Cleaning contractors want a robot that sweeps the hard floors of offices, shops and hotel corridors while the building is in use. It has to pick up grit, paper scraps, hair and fine dust, right up to the skirting boards, and leave no film of dust behind. It finds its own way among chair legs and people, never drives down a stair, and returns to its charger by itself.

People walking past must notice it, and anyone must be able to stop all its motors by hand. Cleaners empty it daily without tools, and lift it by whatever they can grip. It must survive driving into a wall at working speed.

The maker assembles cleaning machines by hand, with screwdrivers and small presses. It has no welding, and its moulds can have two side slides at most.

| Need | Target or limit |
|---|---|
| Yearly volume | 1,500 |
| Height | 450 to 600 mm |
| Width and length, brushes included | at most 450 and 480 mm |
| Turning round | in an aisle 600 mm wide |
| Mass | at most 30 kg |
| Area swept in straight runs | at least 500 m² an hour |
| Work on one charge | 2.5 hours at 170 W |
| Dirt held | at least 0.8 litre |
| Floors | ramps of 1 in 20, door strips 4 mm high |
| Stability | upright when tilted 10°, any direction |
| Environment | dry, indoors, IP20 |
| Charger | existing wall dock for a 25.9 V battery; two contacts 82 mm apart, 62 mm above the floor |

## Design

## What the floor asks of the drive

With a swept width near 0.4 m, 500 m² an hour needs about 0.35 m/s, so I take 0.4 m/s. I estimate the mass at 26 kg. The wheels must then give 13 N for the ramp, about 8 N for rolling, 10 N for a wiping pad and 21 N to gather speed at 0.8 m/s²: 52 N in all. A wall brings ½ × 26 × 0.4² = 2.1 J. Lifting by the upper body puts up to 255 N through everything between base and head.

## A round base and a tower with a gap

Two driven wheels near the middle and three castors let the robot turn on the spot. A rectangular base of the same width and length would need a circle of 590 mm, which leaves 5 mm a side in the aisle. The round one needs 497 mm over its brush tips.

The tower makes it visible and brings the buttons within reach. The laser scanner turns in an open gap between base and tower, its plane 214 mm up, where it meets chair legs and low boxes. On top of the tower it would look over them; behind a front window it would see less than half the room. Four posts carry the tower. The front pair stands 28 mm behind the scanner's axis, so the whole forward half circle is clear. These posts hide about 10° each, the rear ones 6°.

The 3.2 kg battery lies in the front of the base, its middle 145 mm up. With the centre of mass an estimated 167 mm up and 83 mm from the nearest tipping line, the robot tips at about 26°.

## One roller, fed by two brushes

A full-width roller ahead of the wheels would get a chord of only about 300 mm in this round base, and leave some 50 mm unswept along each wall. Instead, two side brushes of 85 mm radius, 117 mm out, sweep inward to a roller with 182 mm of bristles between the wheels. Together they cover 404 mm; the body is 398 mm wide.

Each side brush has a bought gear motor of 0.18 N m at 200 rpm, or 2 N at the tips. I expect the tufts to need under half of that. The roller's 50 W motor drives it through a 40:16 toothed belt: 0.16 × 2.5, less losses, gives 0.38 N m at 1,200 rpm. Bristles pressed down with some 10 N need 10 × 0.5 × 0.028 = 0.14 N m. The deck hangs on pivots ahead of the roller, and its own weight keeps the bristles on the floor. Sealed 608 bearings carry the shaft.

## Wheels that leave the middle free

There are 244 mm between the wheel hubs. Two gear motors 55 mm long would leave 134 mm, too little for the roller. Hub motors leave it all. Each needs 26 N × 0.065 = 1.7 N m at 59 rpm, and gives 2.4 N m rated, 6 N m peak and up to 110 rpm.

Each axle sits in a trailing arm of folded 4 mm steel, pivoted 76 mm ahead. A spring of about 41 N at 106 mm gives 57 N at the tyre; with the wheel's own weight that is about 72 N. Driving adds 65/76 of the drive force to this, so at a friction of 0.5 each tyre can push 63 N. The arm lets the wheel rise 5 mm and drop about 11 mm.

With the whole robot on one wheel, the hollow 42CrMo4 axle carries 255 N × 20 mm. At its flats that is about 40 MPa. Two sealed 6001 bearings sit either side of the load.

## Stairs and walls

Braking takes 65/76 of its own force off the tyre's load, so at a friction of 0.5 each tyre holds 0.5 × 72 / (1 + 0.5 × 0.86) = 25 N. Two give 1.9 m/s². From 0.4 m/s the robot stops in 42 mm. The front cliff sensors lead the castor's wheels by 58 mm, which leaves 16 mm, or 40 ms, to react. Down a ramp that margin is nearly gone, so on ramps, which its map marks, the controller holds it to 0.3 m/s.

A rubber band round the front presses a ribbon switch. Behind the shell, a rubber cushion on a 4 mm steel beam takes the blow. Over 5 mm of give, 2.1 J peaks at about 0.8 kN, which two pillars lead into the chassis plate.

## Air, bin and wiping pad

A bellows hose follows the moving deck up to a bin behind the bulkhead. Below the inlet the bin holds about 164 × 128 × 16 plus 181 × 134 × 32 mm, or 1.1 litres, less 0.1 for the filter. A 100 W fan draws through a bought, washable pleated panel. The bin is a drawer held by magnets and pulls out behind.

A felt pad on a stainless carrier trails at the rear. Springs press it down. Lifting it takes about 20 N, and the 50 N lead screw actuator holds its place without power.

## Frame and covers at 1,500 a year

Without welding, the frame is laser-cut steel, folded and screwed: a 4 mm chassis plate, 2 mm side frames and 3 mm decks, with tapped holes and clinched nuts. It needs no dies. Posts are turned aluminium, uprights sawn profile. The wheel hubs and their covers are die-cast aluminium; in each, the bearing seat and the fit that centres it are turned in one chucking.

The outer covers are ABS, mostly 2 to 3 mm thick, moulded with about 1° of draft. Thermoformed covers would need trimming and glued-in bosses by hand. The rear cover's vents use up both slides, so holes that point in other directions are drilled in jigs. Seals, pads and the fan's mount are die cut.

## Power, stopping and leads

The lithium battery holds 25.9 V × 20 Ah = 518 Wh. A 30 A breaker is the main switch. The stop button opens two relays in series, which cut the motor rail while the computer stays on. A third relay, its coil on that rail, cuts the scanner's supply. Leads to the tower run inside the posts, in 11 mm bores. Those to the wheels enter the hollow axles. The front shell and the rear cover have in-line plugs, so that they come off with their sensors.

## Assembly and service

Wheel modules, roller deck, floor pan, drawer and head are built aside. Frame and bulkhead go on the chassis plate, then the parts underneath, floor pan, battery, top deck, posts and drive boards. Front shell, rear cover and top cover follow; the tower is bolted on last, and the drawer slides in.

Bin, filter and pad come out by hand from behind. The roller's brush unclips from below, with the robot tipped. Changing the battery means taking off the rear cover, the front shell, the sensor carrier and the battery's stops, a workshop job.

## Against the brief

- Height, width, length: met; 563, 404 and 430 mm. Of the height, 26 mm are the stop button on top.
- Turning: met; 497 mm.
- Mass: 26 kg by estimate; to be weighed.
- Area: to be tested; 0.404 × 0.4 × 3,600 = 582 m² an hour, but 507 with overlapping lanes. These lie 352 mm apart, the width of the pad, and 500 m² needs 347, which leaves only 5 mm for steering errors.
- Charge: met with a new battery; 170 W × 2.5 h takes 425 of 518 Wh, so it must be replaced once it has lost 18%. The real draw is to be tested.
- Dirt: met; about 1.0 litre. Pick-up is to be tested.
- Skirting boards: the brushes reach 3 mm past the body; to be tested.
- Dust film: missed at the edges and at door strips; the pad is about 50 mm narrower than the swept width, and is lifted over each strip. The controller makes the lanes overlap by that much. Will the buyer accept film on 25 mm along skirting boards, and beside door strips?
- Ramp: met for climbing, missed for standing. There is no parking brake, so without power the robot creeps. Each wheel needs a spring-applied brake that current releases; at the limit of 30 kg the pair must hold 15 × 0.065 = 1 N m. The hubs have no room for it, so its place on the arms is still to be worked out.
- Door strips: within the arm's travel, but the pad floats up by only 4 mm, so the controller lifts it before each strip that its map marks; to be tested. Rising 4 mm at 10 mm/s takes 0.4 s, or 160 mm of the way at 0.4 m/s, and so does coming down. The lift first takes up 4 mm of free travel, so it must start 0.8 s ahead. With the pad's own 131 mm, it is off the floor for some 450 mm at each strip.
- Stairs: to be tested; even on level floor only 16 mm are left. Where its depth camera has not seen the floor ahead, the controller holds it to 0.2 m/s, from which it stops in 11 mm.
- Tilt: about 26° by estimate; to be tested.
- Wall: to be tested. 0.8 kN is a hard knock, so the robot watches for people with its scanner and does not rely on its band. Near them the controller slows it to 0.1 m/s, where the blow is about 0.2 kN. The cushion reaches only 32° to each side of straight ahead; for slanting blows it and its beam must reach further round, or the shell's own strength be worked out.
- Lifting: missed at the drawer, elsewhere to be tested. The drawer's magnets hold 50 N, of which the gaskets take 26 N, and the robot weighs 255 N. It needs a latch that bears this weight and lets go by hand; its place, its release and its strength are still to be worked out.
- Stop button: met on level floors; it cuts wheels, brushes, fan, pad lift and scanner. On a ramp the wheels creep on until the parking brakes are added. Fed straight from the computer, the scanner's small motor would keep turning. The button stands on top of the head, because on the back it would be out of sight from in front.
- IP20: missed; the vent slots are 3 mm wide, but the floor pan is open round wheels and castors. The 27 mm beside a castor would let in the 12.5 mm ball that IP20 keeps out, so guards at all such gaps, or closed covers over what lies behind, are still to be designed.
- Dock: contacts 82 mm apart, 62 mm up, as asked. A stiff tab to pull the pad's carrier by would reach 10 mm further back than they do. The carrier's tab therefore ends just short of them and carries a soft loop, which folds against the dock. Docking is to be tested.
- Finding its way, and being noticed: to be tested among chair legs and passers-by.
- Volume: not shown yet; the processes suit it, but 1,500 a year is about six robots a working day, and the hours to assemble them by hand must be worked out. The motor bridges' pins and mode settings must be checked against their data sheets before boards are ordered.

## Not yet safe on stairs and ramps

The model below lacks the parking brakes, the drawer's latch and the guards or covers for IP20. All three hold up its release, and so do the tests on stairs and the buyer's answer on the film.

design.py (build123d, millimetres) builds the pieces and their assembly, and ends with product, the parts list, where each made piece names the folder of its shop programs. Its other words: bodies: what moves as one, the first standing still; joins: how the copies of a body hold; joints: a tree, each at 0 in the pose drawn; stops: copies that meet at the end of a range; couples: gears, screws, belts and cables; rolls: how it runs on the floor; springs: their two ends; cables: drawn only; order: each copy with the way it comes from, and how far; show: about six seconds of the product at work; along: threaded on before the wire is fixed; bends: pressed aside as the other moves; limbs: a latch, tab or flap that bends as part of its piece; yearly: how many are made in a year; spec: the ratings, loads, sizes and flows of such a product; drives: what moves each axis. Part 1 of 5:

FILE: design.py
"""Commercial floor sweeping robot. It drives toward -y; its left side is +x. Covers and frame plates have their origin on the floor under the robot's middle."""

import functools
import math

from build123d import *


# ---- Base covers
WALL = 3  # covers that take knocks
THIN = 2.5  # other mouldings
DRAFT = 1
COVE, RIB_COVE = 1.2, 0.6  # inside corners of mouldings, between walls and at the roots of ribs
SHUT_OFF = 3.5  # where the halves of a mould shut on each other, they lean this far from the pull
SEAM = 0.8
BASE_R, BASE_TOP_R = 200, 196
SKIRT_Z, SHOULDER_Z, BASE_Z = 28, 188, 199
OPENING_R = 173
SEAM_Y, SEAM_Z, SEAM_CORNER = -27, 121, 5
REAR_Y, REAR_IN = 15, 1.8  # the rear covers curve about this point, and are this much narrower than the front
BAND_Z, BAND_END_Y, BAND_DEEP = (44, 81), -34, 4.5
BAND_LEAD, BAND_CROWN, BAND_T, BAND_RIB = 2.2, 14, 2.6, 4  # its crown leads the skirt by twice the travel that works the switch
RIBBON_T, RIBBON_H, RIBBON_ANGLE = 1.2, 14, 72  # the ribbon switch and the place of its lead
CAMERA_Z, CAMERA_RECESS, CAMERA_BLEND, CAMERA_HOLE, WINDOW_Y = 105, (77, 37), 2.5, (54, 25), -189
SLOT_Z, SLOT, SLOT_BEVEL = 131, (36, 8), 1.8
SENSOR_Z, SENSOR_D, SENSOR_SINK, SENSOR_ANGLES = 148, 7, 8.4, (-42, 0, 42)
MIC_ANGLE, MIC_D = -46, 5
SHELL_BOSS_X, SHELL_BOSS_Y, SHELL_BOSS_Z = 170.5, -75, (120, 168)
SHELF_X, SHELF_Y, SHELF_R, SHELF_T, SHELF_GAP = (66, 100), (-190, -150), 183, 1.8, 0.3  # two shelves under the chassis plate bear the robot when it is lifted by its skirt
VENT_Y, VENT, VENT_Z, VENT_PITCH, VENTS = 8, (35, 3), 99.5, 5, 4
DIMPLE_AT, DIMPLE = (-5, 49), (17, 9)
CONTACT_ANGLES, CONTACT_Z, CONTACT_D, RECEIVER_Z = (168, 192), 62, 18, 84
LINER_R, LINER_TOP, LINER_SCALLOP, FLANK_SCREWS = 188, 187, 11, [(-180, 48), (180, 48)]  # the wall that closes the base behind the drawer front
BAY_Y, BAY_R, BAY_SCREWS = 153, 176, [(-89, 175), (89, 175)]
DRAWER_SCREW_R, DRAWER_SCREW_ANGLES, FINGER_NOTCH = 181, (-26, -10, 10, 26), (80, 23)
TOP_R, TOP_Z, TOP_STEP_R = 170, 197, 160
TOP_SCREWS = [(-60, -125), (60, -125), (-60, 125), (60, 125)]
POST_D, POSTS = 20, [(x, y) for y in (-34, 85) for x in (-115, 115)]
LIDAR_Y, LIDAR_D, LIDAR_HEAD_D, LIDAR_Z = -62, 65, 53, (198, 208, 220)

# ---- Upper covers
TRAY_Z, RIM_Z, RIM_R, UNDERCUT = 222, 236, 180, 10
LEAN, CREASE_Z, CROWN_Z, CROWN_R, CROWN_BLEND = 11, 502, 519, 117, 4
BULGE_Y, BULGE_R, BULGE_Z = 22, 174.5, (247, 280)
NOTCH, NOTCH_DEEP = (41, 12.5), 4
POWER_ANGLE, POWER_Z, POWER_D, POWER_PAD = 121, 489, 12, (17, 36, 1.2)  # the button's pad: width, run-out below it, height
STOP_Y, STOP_Z, STOP_D, STOP_SEAT = -29, 536, 16, (24, 4.3)  # the hood has two flats, for the button's collar and its nut: width, distance
TRAY_SCREW_R = 150
HOOD_X, CHIN_Z, CHIN_R, HOOD_Z, HOOD_CORNER, BROW_Y = 97, 371, 16, 537, 26, -64
HOOD_PULL, HOOD_LAND = 30, 115  # the mould opens this far forward of upright; the widest edge is a flat for the gate
HOOD_ROWS = [(BROW_Y, HOOD_X, 535, 28), (-38, 111, 535, 46), (-12, 118, 536, 60), (14, 118, HOOD_Z, 64), (40, 112, HOOD_Z, 62), (66, 100, 536, 58), (92, 79, 530, 52), (118, 46, 518, 36)]  # y, half width, top, width of the rounded edge
INSERT_Y, INSERT_D, INSERT_CUP, INSERT_SCREW_R = 34, 46, 36, 10
FACE_Y, FACE_Z, FACE_LEAN = -128, 473.5, 25
BEZEL, FRAME, PANEL = (179, 141, 27), (168, 130, 22), (132, 101, 14)  # width, height, corner
EYE, EYE_X, PANE, FRAME_BEVEL = (35, 15), 26.5, 2, 2.5
FACE_BOSSES, FACE_BOSS_Z, FACE_BOARD_HOLES, FACE_BOARD_Z = (116, 76), -18, (92, 34), -13
BROW_SCREWS = [(-22, -52), (22, -52)]

# ---- Fasteners
CLEAR = {3: 3.4, 4: 4.5, 5: 5.5, 8: 9}  # clearance holes; a tapped hole is drawn at its thread's size
PILOT = {2.9: 2.3, 3.5: 2.8}  # holes for thread-forming screws
STANDOFF_D, STANDOFF_H = 4.2, 10  # self-clinching M3 standoff
CLINCH = {3: (4.2, 6.3, 1.5), 4: (5.4, 7.9, 2)}  # self-clinching nuts: hole, body, height
POST_THREAD, POST_END, POST_BORE = 16, 14, 11  # M16 x 1

# ---- Frame
CHASSIS_T, PLATE, SHEET = 4, 3, 2
CHASSIS_Z, CHASSIS_R, DECK_Z, DECK_R, UPPER_DECK_Z, UPPER_DECK_R = 97, 190, 188, 166, 233, 168
CHASSIS_TOP, DECK_TOP, UPPER_DECK_TOP = CHASSIS_Z + CHASSIS_T, DECK_Z + PLATE, UPPER_DECK_Z + PLATE
FRAME_X, FRAME_Y, FRAME_FOOT_X, FRAME_HEAD_X = 94, (-50, 152), 116.5, 132
FRAME_SCREWS = [(109, y) for y in (-38, 40, 140)]
FRAME_WINDOWS, FRAME_GROMMET = [(-34, 158), (-24, 122)], (20, 15, SHEET, 25)  # hole, bore, panel, flange
CABLE_HOLES, CABLE_HOLE_D = [(-64, -36), (134, 116), (-134, 116), (139, -113), (-139, -113)], 12
LEAD_CLIP_AT, LEAD_CLIP_SCREW = (168.5, 36), (180, 36)
BULKHEAD_Y, BULKHEAD_Z, BULKHEAD_SCREWS = 36, (104, 185), [(22, 118), (22, 170)]
BRACKET_W, BRACKET_T, BRACKET_SCREWS_Y = 14, 5, (-57, -48)
BEAM_R, BEAM_T, BEAM_ANGLE, BEAM_WAIST, BEAM_PILLAR = 181, 4, 35, (44, -152), (76, -142)  # the steel beam behind the bumper band
CUSHION_R, CUSHION_H, CUSHION_ANGLE, PAN_NOSE = (173, 191), (9, 5), 32, (90, 191, 44)  # the shell gives 5 mm into the cushion, and the floor pan is cut back for it: half width, radius, gap
CARRIER_Y, CARRIER_W, CARRIER_SCREWS, CAMERA_SCREW_X, DOCK_SCREW_X = -160, 66, [(-24, -147), (24, -147)], 22, 14
UPRIGHT, UPRIGHTS, HEAD_PLATE_Z, HEAD_PLATE_T = 20, [(-70, 10), (70, 10)], 512, 4
COMPUTER, COMPUTER_Z, COMPUTER_RAIL_Z, VESA = (124, 42, 110), 385, (335, 435), 75  # VESA 75 mounting holes
SPEAKER_Y, SPEAKER, SPEAKER_HOLES = -112, 52, 42
BATTERY, BATTERY_Y, PAD, PAD_X, STRAP_Y, STRAP_W, STRAP_SCREW_X = (176, 104, 76), -100, (30, 96, 6), 45, -70, 24, 103
STRAP_PAD, STRAP_GAP = (150, 20, 3), 2  # foam, squeezed by a third
BATTERY_STOP, BATTERY_STOP_X, BATTERY_STOP_SCREWS = (24, 24, 26), 52, [(-6, -15), (6, -15)]  # width, foot, height
SOCKET_Z, SOCKETS = 160, {"load": (1, -112), "data": (1, -134), "charge": (-1, -122)}  # side and y, on the battery's ends
BREAKER, BREAKER_AT, BREAKER_ROCKER, BREAKER_SCREWS, BREAKER_POLES = (19, 51, 42), (76, 140), (14, 30, 4), 42, 36  # the main switch, on the bulkhead
LINE_SOCKET, LINE_PLUG_L, LINE_PLUG_DEEP, LINE_PEG, LINE_SCREW = (20, 24, 12), 12, 8, (3, 10), 29  # in-line connectors; peg: diameter and place
SHELL_SOCKET_AT, COVER_SOCKET_AT = (148, 2), (-86, 152)  # their mouths, under the top deck and under the chassis plate

# ---- Wheels and suspension
WHEEL_D, TYRE_W, WHEEL_X, AXLE_Y = 130, 30, 140, -10
AXLE_Z = WHEEL_D / 2
HUB_R, HUB_FLANGE_R, HUB_HALF, HUB_WEB, HUB_BORE_R, HUB_SCREW_R = 56, 59, 18, 3, 50, 53
BEARING_6001, BEARING_608 = (12, 28, 8, 17.1), (8, 22, 7, 12.5)  # bore, outside, width, inner ring
BEARING_IN, BEARING_BOSS_R, ROTOR_HALF, STATOR_D, STATOR_SEAT = 8, 18, 9, 87, 16
BEARING_PRESS, JOURNAL_PRESS, STATOR_PRESS = 0.01, 0.006, 0.03  # seats M7, journals k5, stator seat r6
AXLE_FLATS, AXLE_SHOULDER, AXLE_END, AXLE_BORE, AXLE_PORT, AXLE_PORT_Z = 10, 20, 31, 7, 6, 4.5  # M12 x 1
PIVOT_Y, ARM_H, ARM_T, ARM_IN_X, ARM_WEB_Y, ARM_SWING = -86, 30, 4, 128.5, -97, (-8, 4)  # the arm bears the whole weight on one wheel
ARM_X, ARM_NOSE, ARM_EYE, ARM_TAIL_Y, ARM_TAIL_Z = WHEEL_X + AXLE_SHOULDER, 22, 9, 72, (57, 84)  # its height at the pivot, and how far the inner leg runs past the pin
SPRING_AT, SPRING_SEAT_Z, SPRING_D, SPRING_WIRE, SPRING_COILS, SPRING_FREE = (179, 20), 52, 18, 1.5, 10.5, 83  # 72 N on each tyre, and 57 N when it has dropped 7 mm
ROD_D, ROD_TIP_D, ROD_SHOULDER_Z, ROD_END_Z, BUFFER = 13, 7, 64.3, 32.3, (6.8, 12, 6)  # the buffer is stretched over the tip
SEAT_W, SEAT_SLOT, SEAT_SLOT_BEHIND = 26, (14, 8.5), 1.2
ARCH_R, ARCH_Z, ARCH_HALF, ARCH_WALL, ARCH_SCREW, WHEEL_SLOT = 69, 69, 21, 1.8, (17, 78), 124
PIN, BLOCK_W, BLOCK_STEM, BLOCK_FLANGE = (8, 35), 25, (7, 10), (-18, 9, 10)  # the stem's half width and its end under the pin; the flange's front, back and thickness
BLOCK_SCREWS, BLOCK_DOWELS, DOWEL = [(0, 2), (0, -12)], [(8.5, 5), (-8.5, -14)], (4, 12)  # the dowels set the wheel's direction within a quarter of a degree
DROP_SENSOR_AT, DROP_SENSOR_L, DROP_SENSOR_GAP = (66, 69), 28, 2  # y and z; the arm's tail uncovers it when the wheel has dropped 8 mm
DROP_BRACKET_X, DROP_BRACKET_W, DROP_BRACKET_SCREWS = 149, 16, (10, 19)
CASTORS, PILLAR_D = [(0, -138), (-62, 100), (62, 100)], 22
CASTOR_D, CASTOR_W, CASTOR_WHEEL_W, CASTOR_H, CASTOR_TRAIL, CASTOR_SWING = 50, 48, 16.5, 61, 19, 102

# ---- Floor pan, side brushes and mop
PAN_R, PAN_RIM_Z, PAN_PILLARS = 195.5, 38, [(s * x, y) for x, y in ((68, -110), (176, -38), (128, 135)) for s in (-1, 1)]
# The front cliff sensors lead the castor by 58 mm, enough for 0.4 m/s on the level. It keeps to 0.3 m/s on ramps, and to 0.2 m/s backward and where the depth camera has not seen the floor.
# It gathers speed at 0.8 m/s2 and stops at 2; the front castor would lift at 1.8 when it starts, and the rear pair at 4.8 when it stops, or at 3.3 with the mop down.
CLIFFS = [(s * x, y, s * a) for x, y, a in ((54, -177, 17), (160, -90, 61), (32, 159, 180)) for s in (-1, 1)]  # x, y, angle
BRUSH_AT, BRUSH_R, TUFTS, TUFT_D, TUFT_DROOP, TUFT_START = (117, -124), 85, 5, 3.5, 35, (207, 183)
BRUSH_HUB_Z, BRUSH_HUB_R, BRUSH_MOTOR_Z, BRUSH_MOTOR_OFF, BRUSH_MOTOR_RING, BRUSH_SHAFT, BRUSH_WELL = 21, 14, 44, 7, 31, (6, 5.5), (49, 41)
MOP_R, MOP_FRONT_Y, MOP_PAD_T, MOP_TOP, MOP_POST, MOP_POST_D, MOP_POST_Z = (156, 188), 72, 4, 11, (163, 84), 16, 26
MOP_CARRIER_T, MOP_TAB, MOP_MAGNET, MOP_STUD, MOP_STUD_SIZE = 1, (50, 6), (106, 150), (141, 114), (5, 2.5)  # the pad's carrier hangs on two magnets, and two studs take its drag
MOP_LOOP = (40, 17, 0.8)  # width, length, thickness; the stiff tab in it ends short of the charging contacts
MOP_Z = MOP_PAD_T + MOP_CARRIER_T
MOP_RODS, MOP_ROD_D, MOP_ROD_L, MOP_STEM, MOP_SLEEVE_Z = [(-45, 181), (45, 181)], 8, 50, (6, 16), 56
LIFT_AT, LIFT, MOP_FLOAT, MOP_BOSS_D, MOP_BOSS_Z = (0, 187), (-4, 16), 8, 15, (13.5, 15.5)  # run down to its limit switch, the lift leaves the mop floating 4 mm each way
MOP_SPRING_D, MOP_SPRING_WIRE, MOP_SPRING_COILS, MOP_SPRING_FREE = 7.8, 0.6, 14, 52  # the pair presses the pad on with 8 N
MOP_SLEEVE_D = MOP_ROD_D + 0.2

# ---- Roller deck, fan and bin
ROLLER_D, ROLLER_X, ROLLER_HALF, ROLLER_SHAFT, ROLLER_PIN = 56, -10, 101, 10, (4, 20)
BRISTLE_HALF, BRISTLE_TWIST, COLLAR_R, COLLAR_CUP = 91, 0.65, 15.5, (27.2, 96.2, 100)  # degrees a millimetre; the cup laps the bearing housing: bore, floor, rim
ROLLER_Z = ROLLER_D / 2
TROUGH_R, TROUGH_FOOT, TROUGH_FLANGE, TROUGH_LUG = 31, -16, 44.5, (39, -11.5)
THROAT_BACK, THROAT_END, THROAT_TOP, NECK_Y, NECK_TOP = 31.5, (22, 24), 50, 14, 63  # the throat's front and top at the ends of the roller
GUARD_T, GUARD_OPENING, GUARD_SKID, GUARD_HOOK_X, GUARD_HOOK = 2, (188, -25, 28), (2, 6), 60, (28, 16, 2.2)  # the hook's width, and its lip's width and lap
LATCH_W, LATCH_SLOT, LATCH_T, LATCH_BARB, LATCH_FINGER, LATCH_LEAN, CATCH_Z = 21, 8, 2, 0.8, 12, 3, 0  # letting go strains the latch's legs by 1%; the mould shuts off on their leaning sides
DECK_PIVOT, DECK_STOP, DECK_FLOAT, HANGER_W, HANGER_SCREWS, DECK_SHOULDER = (-83, 26), 24, (-2, 7), 18, (13, 23), 5  # from the roller's axis; the deck's weight presses the bristles on the floor
DECK_PLAY = 0.7  # between each side plate and the flange of its pivot bush
HOUSING_D, HOUSING_FLANGE, HOUSING_SCREWS = 26, (44, 2.5), 36
BELT_PITCH, BELT_W, BELT_TEETH, PULLEY_TEETH, BELT_CENTRES, BELT_ANGLE = 3, 9, 75, (40, 16), 69.55, 143.5
BELT_COVER_R, BELT_COVER_DEEP, BELT_COVER_WALL, BELT_COVER_SCREWS = (22.4, 11.8), 23.2, 1.5, [(30, -24), (-23, -16)]  # along and across the belt
ROLLER_MOTOR, ROLLER_MOTOR_SCREWS = (42, 70), 29
HOSE_X, HOSE_BORE, HOSE_WALL, HOSE_CUFF = 10, 35, 1.5, (33, 12)  # the soft cuff's bore before it is stretched over the neck, and its length
HOSE_FOLDS = (10, 4, 0.9)  # how many, how deep, and their thin wall, measured radially; the deck's weight stretches them
INLET_AT, INLET, ELBOW_WALL, ELBOW_SCREW, ELBOW_EAR, SUCTION_SENSOR_D = (18, 166), (56, 18, 2), 2, (39, -9), 9, 5
OUTLET_Z, PORT_D, FAN_X, FAN_D, FAN_SCREW_R = 150, 32, -56, 68, 26
GASKET = (34, 46, 5)  # soft foam, 15 kPa when squeezed by 30%: with the inlet's it pushes back with 26 N, against the magnets' 50
BIN_X, BIN_Y, BIN_R, BIN_Z, BIN_TOP, BIN_WALL, BIN_TAB_R = 92.5, 41.5, 175, 123, 183, 2, 187
SUMP_X, SUMP_Z, SUMP_STEP, LID_TAB, LID_TAB_X = 84, 107, 5, (40, 10), 55  # the sump hangs between the rails; the bin holds 1 litre below the inlet and the screen
RAIL, RAIL_Y, RAIL_RAMP, RAIL_SCREWS_Y = 10, (44, 154), 30, (72, 122)
FILTER, FILTER_AT, FILTER_SPIGOT, FILTER_RIM, FILTER_PLEATS, FILTER_FINS = (70, 52, 43), (-52, 152), 5, 3.5, 25, 38  # 0.09 m2 of pleats pass 12 litres a second at 0.14 m/s
FILTER_SEAL, FILTER_GAP, FILTER_FLANGE = 6, 4.6, 8  # the foam frame is squeezed by 23%; it is as wide as the filter's flange
CAP_WALL, CAP_Z, CAP_SNOUT, SCREEN_WINDOW, SCREEN = 1.5, (51, 100), (3, 20), (56, 43), (63, 49, 0.4)  # along the filter: the cap's back and tip, and the heights of the snout's underside there
LID_SEAL, LID_GAP = 3, 2.1  # a square foam ring, squeezed by 30%
FLAP, FLAP_T, FLAP_STRIP, FLAP_Z = (62, 25), 0.8, 4, 175.3  # it is glued by the strip above FLAP_Z
MAGNET, MAGNETS = (15, 3), [(-78, 173.5), (-14, 136), (65, 173.5)]  # round the two ports, so that both gaskets are squeezed

# ---- Boards
BOARD_T = 1.6
DRIVE_BOARD, DRIVE_BOARD_AT, DRIVE_BOARD_HOLES = (108, 70), (86, 141), (100, 58)
DRIVE_PLUGS = {"power": (24, 25), "bus": (-34, 28), "fan": (39.5, 27), "wheel": (22, -28), "encoder": (-14, 28), "brush": (-9, -28), "tool": (3.5, -28)}
SENSOR_PLUGS = {-48: ("side cliff", "front cliff", "rear cliff", "drop", "bumper"), -34.5: ("side range", "front range", "dock", "lift")}  # two columns, from the top
DRIVE_PLUGS |= {name: (u, 17 - 6.5 * k) for u, names in SENSOR_PLUGS.items() for k, name in enumerate(names)}
POWER_BOARD, POWER_BOARD_AT, POWER_BOARD_HOLES, POWER_BOARD_MID = (170, 90), (0, 76), (160, 80), -22  # two more screws stand between the fuses and the plugs
POWER_PLUGS = {"battery": (57, -36), "left": (32, -36), "right": (6, -36), "stop": (-8, 38), "button": (-35, 38), "computer": (-40, -38), "link": (-61, -38), "left bus": (-50, 38), "right bus": (-66, 38), "lidar": (-74, -24), "lidar link": (-50, -24)}
PLUG_PEGS, PLUG_PEG_D = [(-6.2, -1.6), (6.2, -1.6)], 3  # of a Mega-Fit header
FACE_BOARD, FACE_PLUG = (104, 46), (0, -12)


LOW, HIGH = (Align.CENTER, Align.CENTER, Align.MIN), (Align.CENTER, Align.CENTER, Align.MAX)
UP, DOWN, FORWARD, BACK, LEFT, RIGHT = (0, 0, 1), (0, 0, -1), (0, -1, 0), (0, 1, 0), (1, 0, 0), (-1, 0, 0)
SIDES = (1, -1)


def sin(degrees):
    return math.sin(math.radians(degrees))


def cos(degrees):
    return math.cos(math.radians(degrees))


def tan(degrees):
    return math.tan(math.radians(degrees))


def at(point, way=UP):
    """The place at a point whose z axis points that way."""
    return Location(Plane(point, z_dir=way))


def level(z):
    return Plane.XY.offset(z)


def across(y):
    """The upright plane at y, drawn in x and z; it extrudes forward."""
    return Plane.XZ.offset(-y)


def along(x):
    """The upright plane at x, drawn in y and z; it extrudes to the left."""
    return Plane.YZ.offset(x)


def outline(points):
    """A closed outline; a third number at a corner is its radius."""
    with BuildSketch(mode=Mode.PRIVATE) as shape:
        add(Face(Wire.make_polygon([p[:2] for p in points])))
        for x, y, radius in (p for p in points if len(p) > 2):
            fillet(shape.vertices().sort_by_distance((x, y, 0))[0], radius)
    face = shape.face()
    return face if face.normal_at().Z > 0 else -face


def turned(points, y=0):
    """The solid that an outline in radius and height sweeps about the upright axis at y."""
    return Solid.revolve(Plane.XZ * outline(points), 360, Axis.Z).moved(Location((0, y, 0)))


def block(x, y, z):
    """A box between two values of each of x, y and z."""
    return Solid.make_box(abs(x[1] - x[0]), abs(y[1] - y[0]), abs(z[1] - z[0]), Plane((min(x), min(y), min(z))))


def crosswise(points, x=(-200, 200)):
    """An outline in y and z, between two values of x."""
    return Solid.extrude(along(x[0]) * outline(points), (x[1] - x[0], 0, 0))


def peg(point, way, d, length, draft=0):
    """A round boss or hole from a point along a way; with draft it widens as it goes."""
    plane = Plane(point, z_dir=way)
    return Solid.make_cone(d / 2, d / 2 + length * tan(draft), length, plane) if draft else Solid.make_cylinder(d / 2, length, plane)


def pilot(point, way, screw, depth):
    """The tapered, moulded hole for a thread-forming screw."""
    return peg(point, way, PILOT[screw] + 0.1, depth, -0.6 * DRAFT)


def oblong(width, height, radius=None):
    """A rectangle with round corners, or with round ends."""
    with BuildSketch(mode=Mode.PRIVATE) as shape:
        if radius:
            RectangleRounded(width, height, radius)
        else:
            SlotOverall(max(width, height), min(width, height), rotation=90 * (height > width))
    return shape.face()


def blend(*faces):
    """The ruled solid through flat outlines."""
    return Solid.make_loft([f.outer_wire() for f in faces], ruled=True)


def rim(shape, z):
    """The edges of a shape that lie level at that height."""
    return shape.edges().filter_by(lambda edge: all(abs((edge @ t).Z - z) < 0.001 for t in (0, 0.5, 1)))


def eased(solid, radius, z):
    """A solid with its edge at that height rounded."""
    return solid.fillet(radius, rim(solid, z))


def grown(size, by):
    return [v + 2 * by for v in size[:2]] + [v + by for v in size[2:]]


def strip(points, t):
    """The section of a sheet whose middle follows the points, bent to an inside radius of one thickness."""
    line = [Vector(*p) for p in points]
    ways = [(b - a).normalized() for a, b in zip(line, line[1:])]
    edges = {1: [], -1: []}
    for point, before, after in zip(line, [ways[0], *ways], [*ways, ways[-1]]):
        mitre = Vector(0, 0, 1).cross(before + after) * (t / 2 / (1 + before.dot(after)))
        turn = before.cross(after).Z
        for side, edge in edges.items():
            corner = point + mitre * side
            edge.append((corner.X, corner.Y, t if turn * side > 0 else 2 * t) if abs(turn) > 1e-6 else (corner.X, corner.Y))
    return outline(edges[1] + edges[-1][::-1])


def grid(width, height):
    return [(x * width / 2, y * height / 2) for x in (-1, 1) for y in (-1, 1)]


def ring(radius, count, start=0):
    return [(radius * cos(start + 360 * k / count), radius * sin(start + 360 * k / count)) for k in range(count)]


# ---- Base covers

DRAWER_SCREWS = [(DRAWER_SCREW_R * sin(angle), REAR_Y + DRAWER_SCREW_R * cos(angle)) for angle in DRAWER_SCREW_ANGLES]
BASE_LEAN = math.degrees(math.atan((BASE_R - BASE_TOP_R) / (SHOULDER_Z - SKIRT_Z)))
SHOULDER_SLOPE = (BASE_Z - SHOULDER_Z) / (BASE_TOP_R - OPENING_R)


def base_r(z):
    return BASE_R - (z - SKIRT_Z) * tan(BASE_LEAN)


def on_wall(radius, angle, z, lean, y=0):
    """The place on a leaning round wall, at an angle from the front; its z axis points out."""
    return at((radius * sin(angle), y - radius * cos(angle), z), (sin(angle) * cos(lean), -cos(angle) * cos(lean), sin(lean)))


def base_profile(inset, narrower=0):
    """Half the section of the base, that far inside its skin."""
    drop = inset * math.hypot(1, SHOULDER_SLOPE)
    knee, out = SHOULDER_Z - drop + inset * SHOULDER_SLOPE, narrower + inset
    foot = [(0, SKIRT_Z - 9), (base_r(SKIRT_Z - 9) - out, SKIRT_Z - 9)] if inset else [(0, SKIRT_Z), (BASE_R - out - 1.8, SKIRT_Z), (base_r(SKIRT_Z + 2.5) - out, SKIRT_Z + 2.5)]
    return [*foot, (base_r(knee) - out, knee, 4 - inset), (OPENING_R - narrower, BASE_Z - drop), (0, BASE_Z - drop)]


def band_ring(deep, past=0):
    """The room of the bumper band, that deep under the skin, its edges moved out by past."""
    low, high = BAND_Z[0] - past, BAND_Z[1] + past
    return turned([(base_r(low) - deep, low + 0.6), (BASE_R + 5, low - 0.8), (BASE_R + 5, high + 0.8), (base_r(high) - deep, high - 0.6)])


def camera_funnel(past):
    return blend(across(-BASE_R) * Pos(0, CAMERA_Z) * oblong(*grown(CAMERA_RECESS, past + 1)), across(WINDOW_Y - 2 + past * 2 / WALL) * Pos(0, CAMERA_Z) * oblong(*grown(CAMERA_HOLE, 1 + past * 1.3)))


def on_camera_rim(point):
    return abs(math.hypot(point.X, point.Y) - base_r(point.Z)) < 0.01 and abs(point.Z - CAMERA_Z) < CAMERA_RECESS[1] / 2 + 2


def front_room(inset):
    """The room behind the front shell, from that far under its skin."""
    return turned(base_profile(inset)) - (band_ring(BAND_DEEP + inset, inset) & block((-250, 250), (-250, BAND_END_Y + inset), (0, 250))) - camera_funnel(inset)


def shell_shelf(side):
    root = SHELF_T + 2 * (SHELF_Y[1] - SHELF_Y[0]) * tan(DRAFT / 2)
    middle = Pos(side * sum(SHELF_X) / 2, CHASSIS_Z - SHELF_GAP - root / 2)
    shelf = blend(*(across(y) * middle * oblong(SHELF_X[1] - SHELF_X[0] + t, t, 0.5) for y, t in zip(SHELF_Y, (root, SHELF_T))))
    return (shelf & turned(base_profile(1))) - peg((0, 0, 0), UP, 2 * SHELF_R, BASE_Z)


@functools.cache
def make_front_shell(holes=True):
    room = front_room(WALL)
    with BuildPart() as shell:
        add(turned(base_profile(0)))
        add(room, mode=Mode.SUBTRACT)
        for x in SIDES:
            add(shell_shelf(x))
            for z in SHELL_BOSS_Z:
                add(peg((x * SHELL_BOSS_X, SHELL_BOSS_Y, z), FORWARD, 7, 30, DRAFT / 2) & turned(base_profile(1)))
                add(pilot((x * SHELL_BOSS_X, SHELL_BOSS_Y, z), FORWARD, 3.5, 30) & turned(base_profile(WALL - 0.6)), mode=Mode.SUBTRACT)
        add(block((-250, 250), (SEAM_Y - SEAM / 2, 250), (0, 250)), mode=Mode.SUBTRACT)
        add(peg((0, 0, SHOULDER_Z), UP, 2 * OPENING_R + 0.4, 20), mode=Mode.SUBTRACT)
        add(band_ring(BAND_DEEP) & block((-250, 250), (-250, BAND_END_Y), (0, 250)), mode=Mode.SUBTRACT)
        add(camera_funnel(0), mode=Mode.SUBTRACT)
        fillet([edge for edge in shell.edges(Select.LAST) if on_camera_rim(edge @ 0.5)], CAMERA_BLEND)
        with BuildSketch(across(WINDOW_Y + 5)):
            with Locations((0, CAMERA_Z)):
                SlotOverall(*CAMERA_HOLE)
            with Locations((0, SLOT_Z)):
                SlotOverall(*SLOT)
        extrude(amount=20, mode=Mode.SUBTRACT)
        add(blend(*(across(deep - base_r(SLOT_Z)) * Pos(0, SLOT_Z) * oblong(*grown(SLOT, SLOT_BEVEL - deep)) for deep in (-0.5, SLOT_BEVEL))), mode=Mode.SUBTRACT)
        if holes:
            with Locations(SENSOR_PLACES):
                CounterSinkHole(SENSOR_D / 2, SENSOR_SINK / 2, 2 * WALL, 90)
            for place, d in SHELL_HOLES:
                with Locations(place):
                    Cylinder(d / 2, 4 * WALL, mode=Mode.SUBTRACT)
    return shell.part


SENSOR_PLACES = [on_wall(base_r(SENSOR_Z), angle, SENSOR_Z, BASE_LEAN) for angle in SENSOR_ANGLES]
MIC_PLACE = on_wall(base_r(SENSOR_Z), MIC_ANGLE, SENSOR_Z, BASE_LEAN)
BAND_MID = sum(BAND_Z) / 2
RIBBON_PLACE = on_wall(base_r(BAND_MID) - BAND_DEEP, RIBBON_ANGLE, BAND_MID, BASE_LEAN)
SHELL_HOLES = [(MIC_PLACE, MIC_D), (RIBBON_PLACE, 3)]
CROWN_DEEP = base_r(BAND_MID) - BASE_R - BAND_LEAD


def band_strip(section, short):
    """A section (depth under the skin, height) swept round the front."""
    return turned([(base_r(p[1]) - p[0], *p[1:]) for p in section]) & block((-250, 250), (-250, BAND_END_Y - short), (0, 250))


@functools.cache
def make_bumper_band():
    """Its edges lie flush with the shell. A wall or a table leg meets its crown first, and presses the rib behind that on the ribbon switch."""
    half, tip = (BAND_Z[1] - BAND_Z[0]) / 2 - 0.7, BAND_DEEP - RIBBON_T - 0.2
    upper = [(CROWN_DEEP, BAND_CROWN / 2, 30), (0.2, half, 1.2), (BAND_DEEP, half), (BAND_DEEP, half - 5), (CROWN_DEEP + BAND_T, BAND_CROWN / 2), (CROWN_DEEP + BAND_T, BAND_RIB / 2 + 0.5), (tip, BAND_RIB / 2)]
    with BuildPart() as band:
        add(band_strip([(deep, BAND_MID + side * z, *radius) for side in SIDES for deep, z, *radius in upper[::side]], 1))
    return band.part


def make_ribbon_switch():
    low, high = BAND_MID - RIBBON_H / 2, BAND_MID + RIBBON_H / 2
    with BuildPart() as ribbon:
        add(band_strip([(BAND_DEEP, low), (BAND_DEEP - RIBBON_T, low), (BAND_DEEP - RIBBON_T, high), (BAND_DEEP, high)], 10))
    return ribbon.part


def pane(size, t=PANE):
    with BuildPart(mode=Mode.PRIVATE) as plate:
        extrude(oblong(*size), amount=t)
    return plate.part


def make_camera_window():
    return pane(grown(CAMERA_HOLE, 4))


def make_slot_window():
    return pane(grown(SLOT, -0.05))


def flanked(half, front):
    """Half a section, swept round the back and along straight flanks to the front."""
    section = outline([*half[1:-1], *((-p[0], *p[1:]) for p in half[-2:0:-1])])
    flanks = Solid.extrude(across(REAR_Y) * section, (0, front - REAR_Y, 0))
    return flanks + Solid.revolve(across(REAR_Y) * outline(half), 180, Axis((0, REAR_Y, 0), UP))


def rear_body(inset):
    """The base behind the upright seam, that far inside its skin."""
    return flanked(base_profile(inset, REAR_IN), SEAM_Y + SEAM / 2 - inset)


def horseshoe(radius, y, z):
    """A half round about y, open toward the front, between two heights."""
    return peg((0, y, z[0]), UP, 2 * radius, z[1] - z[0]) + block((-radius, radius), (-100, y), z)


def cup(x, y, top, bottom, d):
    """A well for a screw head, from its floor upward."""
    return eased(peg((x, y, bottom), UP, d, top - bottom, DRAFT), RIB_COVE, bottom)


LEDGE_Z, BAY_Z, COVER_SCREWS = SEAM_Z - 1, CHASSIS_TOP + THIN, FLANK_SCREWS + BAY_SCREWS
TONGUE_Z = BAY_Z + 1.5
CONTACT_PLACES = [on_wall(base_r(CONTACT_Z) - REAR_IN, angle, CONTACT_Z, BASE_LEAN, REAR_Y) for angle in CONTACT_ANGLES]
RECEIVER_PLACE = on_wall(base_r(RECEIVER_Z) - REAR_IN, 180, RECEIVER_Z, BASE_LEAN, REAR_Y)
COVER_HOLES = [*((place, CLEAR[5]) for place in CONTACT_PLACES), (RECEIVER_PLACE, SENSOR_D)]


def liner_body(inset):
    """The wall that rises from the ledge, that far inside its skin; it is drawn in round the screws of the flanks."""
    low, top, r = LEDGE_Z - inset, LINER_TOP - inset, LINER_R - inset
    with BuildPart(mode=Mode.PRIVATE) as liner:
        add(flanked([(0, low), (r, low), (r - (top - low) * tan(DRAFT), top, 7 - inset), (0, top)], SEAM_Y + SEAM / 2 - inset * WALL / THIN))
        for x, y in FLANK_SCREWS:
            widths = [(z, LINER_SCALLOP + 2 * inset + 2 * (z - low) * tan(DRAFT)) for z in (low - 1, BASE_Z)]
            add(blend(*(level(z) * Pos(x + math.copysign(15, x), y) * oblong(30 + wide, wide) for z, wide in widths)), mode=Mode.SUBTRACT)
            fillet(liner.edges(Select.NEW).filter_by_position(Axis.Z, low + 1, BASE_Z), COVE + THIN - inset)
    return liner.part


def bin_bay(past):
    """The way of the bin through the rear cover."""
    low, half = BAY_Z - past, FRAME_X + past
    wide = half + (BASE_Z - low) * tan(DRAFT)
    return Solid.extrude(across(250) * outline([(-half, low, COVE + past), (half, low, COVE + past), (wide, BASE_Z), (-wide, BASE_Z)]), (0, -350, 0))


def bay_mouth():
    """Where the side frames take over from the walls of the bay; the mould shuts off on these leaning edges."""
    def plan(z):
        lean = (z - CHASSIS_Z) * tan(3 * DRAFT)
        return level(z) * outline([(x * (FRAME_X + 5 + lean), y) for x, y in ((-1, -100), (1, -100), (1, BAY_Y + lean), (-1, BAY_Y + lean))])
    return blend(plan(CHASSIS_Z), plan(BASE_Z))


def cover_body(share):
    """The rear cover as a solid, that share of its wall inside its skin."""
    inset, ledge = share * THIN, LEDGE_Z - share * THIN
    behind_seam = lambda edge: (edge @ 0.5).Y > SEAM_Y + 1
    on_liner = lambda edge: math.hypot((edge @ 0.5).X, max((edge @ 0.5).Y - REAR_Y, 0)) < LINER_R + 1
    with BuildPart(mode=Mode.PRIVATE) as body:
        add(rear_body(share * WALL) & block((-250, 250), (-50, 250), (0, ledge)))
        add(liner_body(inset))
        fillet(rim(body, ledge).filter_by(behind_seam).filter_by(on_liner), WALL + inset)
        add(bin_bay(inset), mode=Mode.SUBTRACT)
        if share == 1:
            fillet((body.edges(Select.NEW) + rim(body, ledge).filter_by(on_liner, reverse=True)).filter_by(behind_seam), COVE)
    return body.part


@functools.cache
def make_rear_cover(holes=True):
    """With the drawer out, its liner and the walls of its bay keep fingers and dirt from the drive boards and the wheels."""
    with BuildPart() as cover:
        add(cover_body(0))
        add(cover_body(1), mode=Mode.SUBTRACT)
        add(horseshoe(TOP_R, 0, (LINER_TOP - 5, BASE_Z)), mode=Mode.SUBTRACT)
        add(bay_mouth(), mode=Mode.SUBTRACT)
        add(peg((0, REAR_Y, CHASSIS_Z), UP, 2 * BAY_R, 10) & block((-FRAME_X, FRAME_X), (0, 250), (0, 250)), mode=Mode.SUBTRACT)
        for x, y in FLANK_SCREWS:
            add(cup(x, y, LEDGE_Z - 0.2, CHASSIS_TOP, 12.5))
            fillet(cover.edges(Select.NEW), RIB_COVE)
            add(cup(x, y, LEDGE_Z + 2, CHASSIS_TOP + THIN, 8.5), mode=Mode.SUBTRACT)
        for x, y in COVER_SCREWS:
            add(peg((x, y, CHASSIS_Z), UP, CLEAR[4] + 0.5, 10), mode=Mode.SUBTRACT)
        for side in SIDES:
            with BuildSketch(along(side * (BASE_R + 5))):
                with Locations([(VENT_Y, VENT_Z + k * VENT_PITCH) for k in range(VENTS)]):
                    RectangleRounded(*VENT, 1)
            extrude(amount=-side * 16, mode=Mode.SUBTRACT)
            skin = base_r(DIMPLE_AT[1]) - REAR_IN
            add(blend(*(along(side * (skin - deep)) * Pos(*DIMPLE_AT) * oblong(*grown(DIMPLE[::-1], -deep / 3)) for deep in (-1, 1.5))), mode=Mode.SUBTRACT)
        for place, d in COVER_HOLES if holes else []:
            with Locations(place):
                Cylinder(d / 2, 4 * WALL, mode=Mode.SUBTRACT)
    return cover.part


def drawer_hem():
    """What lies under the drawer front: its tongue closes the bin's bay, and has the notch for the fingers."""
    seam, tongue, notch = SEAM_Z + 0.5, FRAME_X - 1.2, FINGER_NOTCH[0] / 2
    half = [(250, 0), (250, seam), (tongue + 0.6, seam), (tongue, TONGUE_Z, 3), (notch + 5, TONGUE_Z, 3), (notch, TONGUE_Z + FINGER_NOTCH[1], 6)]
    front = SEAM_Y + SEAM / 2
    corner = crosswise([(-100, 0), (0, 0), (0, seam), (front, seam, SEAM_CORNER), (front, seam + 2 * SEAM_CORNER), (-100, seam + 2 * SEAM_CORNER)], (-250, 250))
    return Solid.extrude(across(250) * outline([*half, *((-p[0], *p[1:]) for p in half[::-1])]), (0, -350, 0)) + corner


@functools.cache
def make_drawer_front():
    with BuildPart() as front:
        add(rear_body(0))
        add(rear_body(WALL), mode=Mode.SUBTRACT)
        add(drawer_hem(), mode=Mode.SUBTRACT)
        for x, y in DRAWER_SCREWS:
            add(peg((x, y, BIN_TOP), UP, 7, 20, DRAFT) & rear_body(1))
            add(pilot((x, y, BIN_TOP), UP, 3.5, 8.5), mode=Mode.SUBTRACT)
        add(horseshoe(OPENING_R, 0, (SHOULDER_Z, BASE_Z + 5)), mode=Mode.SUBTRACT)
    return front.part


@functools.cache
def make_top_cover():
    with BuildPart() as cover:
        skin = [(0, TOP_Z - 0.6), (TOP_STEP_R - 0.6, TOP_Z - 0.6), (TOP_STEP_R, TOP_Z), (TOP_R - 0.2, TOP_Z, 1.5), (TOP_R, DECK_Z)]
        add(turned([*skin, (TOP_R - 1.8, DECK_Z), (TOP_R - 2.2, TOP_Z - 2.2, COVE), (TOP_STEP_R + 3, TOP_Z - 2.2), (TOP_STEP_R, TOP_Z - WALL), (0, TOP_Z - WALL)]))
        for x, y in TOP_SCREWS:
            add(cup(x, y, TOP_Z - 2, DECK_TOP, 12.5))
            fillet(rim(cover, TOP_Z - WALL).sort_by_distance((x, y, TOP_Z))[0], COVE)
            add(cup(x, y, TOP_Z + 1, DECK_TOP + THIN, 8.5), mode=Mode.SUBTRACT)
        with Locations([(x, y, TOP_Z) for x, y in TOP_SCREWS]):
            Hole((CLEAR[3] + 0.5) / 2)
        with Locations([(x, y, TOP_Z) for x, y in POSTS]):
            Hole(POST_D / 2 + 0.8)
        with Locations((0, LIDAR_Y, TOP_Z)):
            Hole(LIDAR_D / 2 + 0.8)
    return cover.part


# ---- Upper covers


def cone_r(z):
    return RIM_R - (z - RIM_Z) * tan(LEAN)


def upper_body(inset):
    """The tapered body with its shoulder and rear bulge, that far inside its skin."""
    low, side = RIM_Z - inset, inset / cos(LEAN)
    knee = CREASE_Z - inset * 0.4
    cone = turned([(0, low), (cone_r(low) - side, low), (cone_r(knee) - side, knee, 20 - inset), (CROWN_R - inset * 0.55, CROWN_Z - inset, CROWN_BLEND - inset), (0, CROWN_Z - inset)])
    foot, top = BULGE_R - inset, BULGE_Z[1] - inset
    return cone + turned([(0, low), (foot, low), (foot - 0.6, BULGE_Z[0] - inset * 0.3, 14 - inset), (foot - 20, top), (0, top)], BULGE_Y)


def hood_gap(past):
    """What the hood takes out of the upper shell."""
    x, z = HOOD_X + past, CHIN_Z - past
    return Solid.extrude(across(BROW_Y + past) * outline([(-x, z, CHIN_R + past), (x, z, CHIN_R + past), (x + 1.5, HOOD_Z + 20), (-x - 1.5, HOOD_Z + 20)]), (0, -120, 0))


POWER_PLACE = on_wall(cone_r(POWER_Z), POWER_ANGLE, POWER_Z, LEAN) * Pos(0, 0, POWER_PAD[2])
STOP_PLACE = at((0, STOP_Y, STOP_Z))
BUTTON_HOLES = [(POWER_PLACE, POWER_D + 0.2)]
INSERT_SCREWS = [(x, y + INSERT_Y) for x, y in ring(INSERT_SCREW_R, 3, 90)]


def power_pad():
    """The flat under the power button; downward it runs out into the cone."""
    wide, run, high = POWER_PAD
    top = Plane(Plane(POWER_PLACE).origin, x_dir=(cos(POWER_ANGLE), sin(POWER_ANGLE), 0), z_dir=Plane(POWER_PLACE).z_dir)
    return blend(top * oblong(wide, wide + 1), top * Pos(0, -run / 2, -2 * high) * oblong(wide + 4, wide + 5 + run))


@functools.cache
def make_upper_shell(holes=True):
    with BuildPart() as shell:
        add(upper_body(0))
        add(power_pad())
        add(upper_body(WALL), mode=Mode.SUBTRACT)
        add(hood_gap(0.5), mode=Mode.SUBTRACT)
        for d, places in ((CLEAR[4] + 0.5, INSERT_SCREWS + BROW_SCREWS), (11, UPRIGHTS), (6, [(0, INSERT_Y)]), (20, [(0, STOP_Y)])):
            with Locations([(x, y, CROWN_Z) for x, y in places]):
                Hole(d / 2, WALL)
        for place, d in BUTTON_HOLES if holes else []:
            with Locations(place):
                Cylinder(d / 2, 4 * WALL, mode=Mode.SUBTRACT)
    return shell.part


def tray_body(inset):
    """The dish under the upper shell, that far inside its skin."""
    slope, low, top = UNDERCUT / (RIM_Z - TRAY_Z), TRAY_Z + inset, RIM_Z - 0.3
    side = inset * math.hypot(1, slope)
    def dish(r, y):
        rim = [(r - side - 0.2, top), (r - side, top + 10), (0, top + 10)] if inset else [(r - 0.2, top), (0, top)]
        return turned([(0, low), (r - UNDERCUT - side + inset * slope, low, 4 - inset), *rim], y)
    return dish(RIM_R, 0) + dish(BULGE_R, BULGE_Y)


def tray_notch(past):
    """The shallow grip at the front of the tray."""
    half, top, y = NOTCH[0] / 2 + past, TRAY_Z + NOTCH[1] + past, UNDERCUT - RIM_R + NOTCH_DEEP + past
    front = Solid.extrude(across(-150) * outline([(-half - 1, TRAY_Z - 5), (half + 1, TRAY_Z - 5), (half, top, 3 + past), (-half, top, 3 + past)]), (0, -50, 0))
    return front & Solid.extrude(along(-50) * outline([(y + 3, TRAY_Z - 6), (y - 8, top + 1), (-210, top + 1), (-210, TRAY_Z - 6)]), (100, 0, 0))


TRAY_SCREWS = ring(TRAY_SCREW_R, 6)
TRAY_RIBS = (-80, -50, -20, 20, 50, 80)

@functools.cache
def make_upper_tray():
    with BuildPart() as tray:
        add(tray_body(0))
        add(tray_body(THIN) - tray_notch(THIN), mode=Mode.SUBTRACT)
        add(tray_notch(0), mode=Mode.SUBTRACT)
        for x, y in TRAY_SCREWS:
            add(peg((x, y, UPPER_DECK_Z), DOWN, 6, UPPER_DECK_Z - TRAY_Z - 1, DRAFT))
            add(pilot((x, y, UPPER_DECK_Z), DOWN, 2.9, 9), mode=Mode.SUBTRACT)
        for angle in TRAY_RIBS:  # ribs that centre the upper shell
            edge = cone_r(RIM_Z + 5) - WALL - 0.4
            rib = outline([(edge - 4.5, RIM_Z - 8), (edge + 0.8, RIM_Z - 3), (edge, RIM_Z + 5), (edge - 3.5, RIM_Z + 5)])
            add(Solid.extrude(along(-0.9) * rib, (1.8, 0, 0)).rotate(Axis.Z, 180 + angle))
        with BuildSketch(level(TRAY_Z)):
            with Locations(POSTS):
                Circle(POST_D / 2 + 0.8)
            with Locations((0, SPEAKER_Y)), GridLocations(0, 7, 1, 5):
                SlotOverall(34, 3)
        extrude(amount=THIN, mode=Mode.SUBTRACT)
    return tray.part


FACE = Plane((0, FACE_Y, FACE_Z), x_dir=LEFT, z_dir=(0, -cos(FACE_LEAN), sin(FACE_LEAN)))
HOOD_WAY = Vector(0, -sin(HOOD_PULL), cos(HOOD_PULL))


def hoop(half, low, high, r_low, r_high, where):
    """A rounded rectangle as eight curves, each point put in space by where(x, height); r_high: width and height of the upper corners."""
    wide, tall = r_high
    corners = [(half - r_low, low + r_low, r_low, r_low, -90), (half - wide, high - tall, wide, tall, 0), (wide - half, high - tall, wide, tall, 90), (r_low - half, low + r_low, r_low, r_low, 180)]
    arcs = [[(x + w * cos(a + 15 * k), z + h * sin(a + 15 * k)) for k in range(7)] for x, z, w, h, a in corners]
    runs = [[(a[-1][0] + (b[0][0] - a[-1][0]) * k / 6, a[-1][1] + (b[0][1] - a[-1][1]) * k / 6) for k in range(7)] for a, b in zip(arcs, arcs[1:] + arcs[:1])]
    return Wire([Edge.make_spline([where(*p) for p in curve], parameters=list(range(7))) for pair in zip(arcs, runs) for curve in pair])


@functools.cache
def hood_body(inset):
    """The hood as a solid, that far inside its skin: the surround runs from the bezel to its seam on the cone, the cap from there back over the crown."""
    def bezel(shrink, deep):
        w, h, r = grown(BEZEL, -shrink)
        return hoop(w / 2, -h / 2, h / 2, r, (r, r), lambda x, v: FACE.from_local_coords((x, v, -deep)))
    def section(y, half, top, wide, where=None):
        top -= inset * (1.15 if y > INSERT_Y + INSERT_D / 2 else 1)
        return hoop(half - inset, CHIN_Z + inset * 0.2, top, CHIN_R - inset * 0.5, (wide - inset, top - HOOD_Z + HOOD_CORNER), where or (lambda x, z: Vector(x, y, z)))
    def on_cone(x, z):
        y = -math.sqrt((cone_r(z) + 1 - inset * 1.1) ** 2 - x * x)
        share = min(max((z - CREASE_Z + 20) / 50, 0), 1)
        return Vector(x, y + (BROW_Y - 3 - y) * share * share * (3 - 2 * share), z)
    surround = Solid.make_loft([bezel(3 + inset * 0.4, PANE + inset), bezel(inset * 1.05, PANE + 2.5 + inset * 0.6), section(*HOOD_ROWS[0], on_cone), section(*HOOD_ROWS[0])], ruled=True)
    cap = Solid.make_loft([section(*row) for row in HOOD_ROWS])
    joint = lambda face: face.is_planar and abs(face.center().Y - BROW_Y) < 0.01
    body = Solid(Shell([face for face in surround.faces() + cap.faces() if not joint(face)])).fix()
    return body.fillet(WALL, body.faces().sort_by(Axis(FACE.origin, FACE.z_dir))[-1].edges()) if inset == WALL else body


def hood_seat(inset):
    """The upper shell as the hood meets it: the cone, that far inside its skin, and the flat of the crown."""
    cone = turned([(0, 300), (cone_r(300) - inset, 300), (cone_r(CREASE_Z) - inset, CREASE_Z), (CROWN_R - inset, CROWN_Z), (0, CROWN_Z)])
    return cone + block((-250, 250), (BROW_Y - 0.5, 250), (300, CROWN_Z))


@functools.cache
def hood_in_place(holes):
    with BuildPart(mode=Mode.PRIVATE) as hood:
        add(hood_body(0))
        add(hood_body(WALL), mode=Mode.SUBTRACT)
        add(hood_seat(2), mode=Mode.SUBTRACT)
        add(block((-HOOD_LAND, HOOD_LAND), (-250, 250), (300, 600)), mode=Mode.INTERSECT)
        window = FACE * oblong(PANEL[0] + 6, PANEL[1] + 13, PANEL[2])
        add(Solid.extrude(window.moved(Location(HOOD_WAY * 2)), HOOD_WAY * -10), mode=Mode.SUBTRACT)
        add(peg((0, INSERT_Y, HOOD_Z - 1.5), UP, INSERT_D + 0.5, 3, 50), mode=Mode.SUBTRACT)
        add(Solid.extrude(Face(Wire.make_circle(INSERT_CUP / 2 + 1.3, Plane((0, INSERT_Y - 1.2, HOOD_Z)))), HOOD_WAY * -6), mode=Mode.SUBTRACT)
        add([peg((0, STOP_Y, z), way, STOP_SEAT[0], 2.4, 50) for z, way in ((STOP_Z, DOWN), (STOP_Z - STOP_SEAT[1], UP))])  # flats for the stop button
        if holes:
            add(peg((0, STOP_Y, STOP_Z + 1), DOWN, STOP_D + 0.2, 10), mode=Mode.SUBTRACT)
    return hood.part


HOOD_PLACE = Location((0, 0, CROWN_Z), (HOOD_PULL, 0, 0))


def make_hood(holes=True):
    """Its z axis is the way that its mould opens."""
    with BuildPart() as hood:
        add(hood_in_place(holes).solid().transform_shape(Plane(HOOD_PLACE).forward_transform))
    return hood.part


def make_top_insert():
    seat, r = HOOD_Z - 1.5 - CROWN_Z, INSERT_CUP / 2
    with BuildPart() as insert:
        add(turned([(0, 0), (r - 0.5, 0, 1.5), (r, seat), (INSERT_D / 2, seat), (INSERT_D / 2 - 0.2, seat + 1.3), (r - 1.8, seat + 1.3, 1), (r - 2.4, 2, 0.8), (0, 2)]))
        with Locations(ring(INSERT_SCREW_R, 3, 90)):
            Hole(CLEAR[4] / 2, 3)
    return insert.part


@functools.cache
def make_face_frame():
    floor = -PANE - 1
    with BuildPart() as frame:
        add(blend(level(-PANE) * oblong(*FRAME), level(-0.8) * oblong(*grown(FRAME, -0.1)), level(0) * oblong(*grown(FRAME, -1))))
        add(blend(level(floor - 2) * oblong(*grown(PANEL, 2)), level(-PANE) * oblong(*grown(PANEL, 2.2))))
        add(blend(level(floor) * oblong(*grown(PANEL, 0.2)), level(floor + PANE) * oblong(*grown(PANEL, 0.35)), level(0) * oblong(*grown(PANEL, FRAME_BEVEL))), mode=Mode.SUBTRACT)
        for spread, z in ((FACE_BOSSES, FACE_BOSS_Z), (FACE_BOARD_HOLES, FACE_BOARD_Z)):
            for x, y in grid(*spread):
                add(peg((x, y, z), UP, 6, floor - 1 - z, DRAFT))
                add(pilot((x, y, z), UP, 2.9, floor - 1.5 - z), mode=Mode.SUBTRACT)
        with BuildSketch(level(floor)), GridLocations(2 * EYE_X, 0, 2, 1):
            SlotOverall(*grown(EYE, -1.5), rotation=90)
        extrude(amount=-2, mode=Mode.SUBTRACT)
    return frame.part


def make_face_panel():
    with BuildPart() as panel:
        with BuildSketch():
            RectangleRounded(*PANEL)
            with GridLocations(2 * EYE_X, 0, 2, 1):
                SlotOverall(*grown(EYE, 0.2), rotation=90, mode=Mode.SUBTRACT)
        extrude(amount=PANE)
    return panel.part


def make_eye_lens():
    return pane(EYE[::-1])


# ---- Frame


def mirrored(part):
    with BuildPart(mode=Mode.PRIVATE) as other:
        add(part.mirror(Plane.YZ))
    return other.part


def both(points):
    return [(side * x, y) for side in SIDES for x, y in points]


def drill(d, places):
    """Round holes in the sketch that is being drawn."""
    with Locations(places):
        Circle(d / 2, mode=Mode.SUBTRACT)


def base_plan(radius):
    return Pos(0, REAR_Y / 2) * oblong(2 * radius, 2 * radius + REAR_Y)


DECK_SIDES = [ROLLER_X + side * (ROLLER_HALF + PLATE) for side in SIDES]  # outer faces of the roller deck
HANGER_Y, HANGER_Z = AXLE_Y + DECK_PIVOT[0], ROLLER_Z + DECK_PIVOT[1]
HANGER_GAP = 1 + DECK_PLAY  # the bush's flange stands in it
HANGER_X = (DECK_SIDES[0] + HANGER_GAP, DECK_SIDES[1] - HANGER_GAP - PLATE)
HANGER_HOLES = [(x + out, HANGER_Y) for x in HANGER_X for out in HANGER_SCREWS]
HOSE_Y, PIVOT_X = AXLE_Y + NECK_Y, (ARM_IN_X + ARM_X + ARM_T) / 2
PIVOT_HOLES, DOWEL_HOLES = ([(x + u, y + v) for x, y in both([(PIVOT_X, PIVOT_Y)]) for u, v in points] for points in (BLOCK_SCREWS, BLOCK_DOWELS))
DROP_BRACKET_HOLES = both([(DROP_BRACKET_X - u, DROP_SENSOR_AT[0]) for u in DROP_BRACKET_SCREWS])
PILLARS = CASTORS + both([BEAM_PILLAR])
BRACKET_HOLES = both([(SHELL_BOSS_X, y) for y in BRACKET_SCREWS_Y])
STRAP_HOLES = both([(STRAP_SCREW_X, STRAP_Y)])
LIFT_SCREWS = [(LIFT_AT[0] + side * 10, LIFT_AT[1]) for side in SIDES]
ARCH_SCREWS = [(ARCH_SCREW[0], side * ARCH_SCREW[1]) for side in SIDES]
ARCH_HOLES = both([(WHEEL_X + x, AXLE_Y + y) for x, y in ARCH_SCREWS])
BATTERY_STOPS = both([(BATTERY_STOP_X, BATTERY_Y - BATTERY[1] / 2 - 0.5)])
BATTERY_STOP_HOLES = [(x + u, y + v) for x, y in BATTERY_STOPS for u, v in BATTERY_STOP_SCREWS]
MOTOR_NOTCH_X = 178


@functools.cache
def make_chassis_plate():
    with BuildPart() as plate:
        with BuildSketch(level(CHASSIS_Z)):
            add(base_plan(CHASSIS_R))
            with Locations(both([(WHEEL_X, AXLE_Y)])):
                RectangleRounded(2 * ARCH_HALF, WHEEL_SLOT, 5, mode=Mode.SUBTRACT)
            with Locations(both([(MOTOR_NOTCH_X + 10, AXLE_Y)])):
                RectangleRounded(20, 16, 4, mode=Mode.SUBTRACT)
            with Locations((0, CARRIER_Y - 15)):
                RectangleRounded(CARRIER_W + 6, 40, 3, mode=Mode.SUBTRACT)
            drill(56, [(HOSE_X, HOSE_Y - 2)])
            drill(42, both([(BRUSH_AT[0] - BRUSH_MOTOR_OFF, BRUSH_AT[1])]))
            drill(CABLE_HOLE_D, CABLE_HOLES)
            drill(CLEAR[8], PILLARS)
            drill(CLEAR[5], PIVOT_HOLES)
            drill(CLEAR[4], both(FRAME_SCREWS + [SPRING_AT]))
            drill(CLEAR[3], LIFT_SCREWS)
            drill(LINE_PEG[0] + 0.3, [(COVER_SOCKET_AT[0], COVER_SOCKET_AT[1] - LINE_PEG[1])])
            drill(DOWEL[0], DOWEL_HOLES)
            drill(4, PAN_PILLARS + COVER_SCREWS + CARRIER_SCREWS + HANGER_HOLES + DROP_BRACKET_HOLES + BRACKET_HOLES + STRAP_HOLES + BATTERY_STOP_HOLES + both([LEAD_CLIP_SCREW]))
            drill(3, ARCH_HOLES + MOP_RODS + [(COVER_SOCKET_AT[0], COVER_SOCKET_AT[1] - LINE_SCREW)])
        extrude(amount=CHASSIS_T)
    return plate.part


DRIVE_BOARD_SCREWS = [(DRIVE_BOARD_AT[0] + u, DRIVE_BOARD_AT[1] + v) for u, v in grid(*DRIVE_BOARD_HOLES)]
RAIL_SCREWS = [(y, BIN_Z - RAIL / 2) for y in RAIL_SCREWS_Y]


@functools.cache
def make_left_frame():
    web, low, high, head_end = FRAME_X + SHEET / 2, CHASSIS_TOP + SHEET / 2, DECK_Z - SHEET / 2, POSTS[-1][1] + 20
    with BuildPart() as frame:
        extrude(across(FRAME_Y[1]) * strip([(FRAME_FOOT_X, low), (web, low), (web, high), (FRAME_HEAD_X, high)], SHEET), amount=FRAME_Y[1] - FRAME_Y[0])
        add(block((0, 200), (head_end, 200), (DECK_Z - 8, 200)), mode=Mode.SUBTRACT)
        with BuildSketch(along(FRAME_X)):
            for d, places in ((FRAME_GROMMET[0], FRAME_WINDOWS), (CLEAR[4], BULKHEAD_SCREWS), (4.4, RAIL_SCREWS), (STANDOFF_D, DRIVE_BOARD_SCREWS)):
                with Locations(places):
                    Circle(d / 2)
        extrude(amount=SHEET, mode=Mode.SUBTRACT)
        for x, y in FRAME_SCREWS:
            add(peg((x, y, CHASSIS_TOP), UP, CLINCH[4][0], SHEET), mode=Mode.SUBTRACT)
        for x, y in POSTS:
            add(peg((x, y, DECK_Z), DOWN, POST_THREAD + 1, SHEET), mode=Mode.SUBTRACT)
    return frame.part


def make_right_frame():
    return mirrored(make_left_frame())


FAN_SCREWS = [(FAN_X + x, OUTLET_Z + z) for x, z in ring(FAN_SCREW_R, 3, 90)]
ELBOW_HOLES = [(INLET_AT[0] + side * ELBOW_SCREW[0], INLET_AT[1] + side * ELBOW_SCREW[1]) for side in SIDES]
BREAKER_HOLES = [(BREAKER_AT[0], BREAKER_AT[1] + side * BREAKER_SCREWS / 2) for side in SIDES]
OUTLET_AT = (FAN_X, OUTLET_Z)
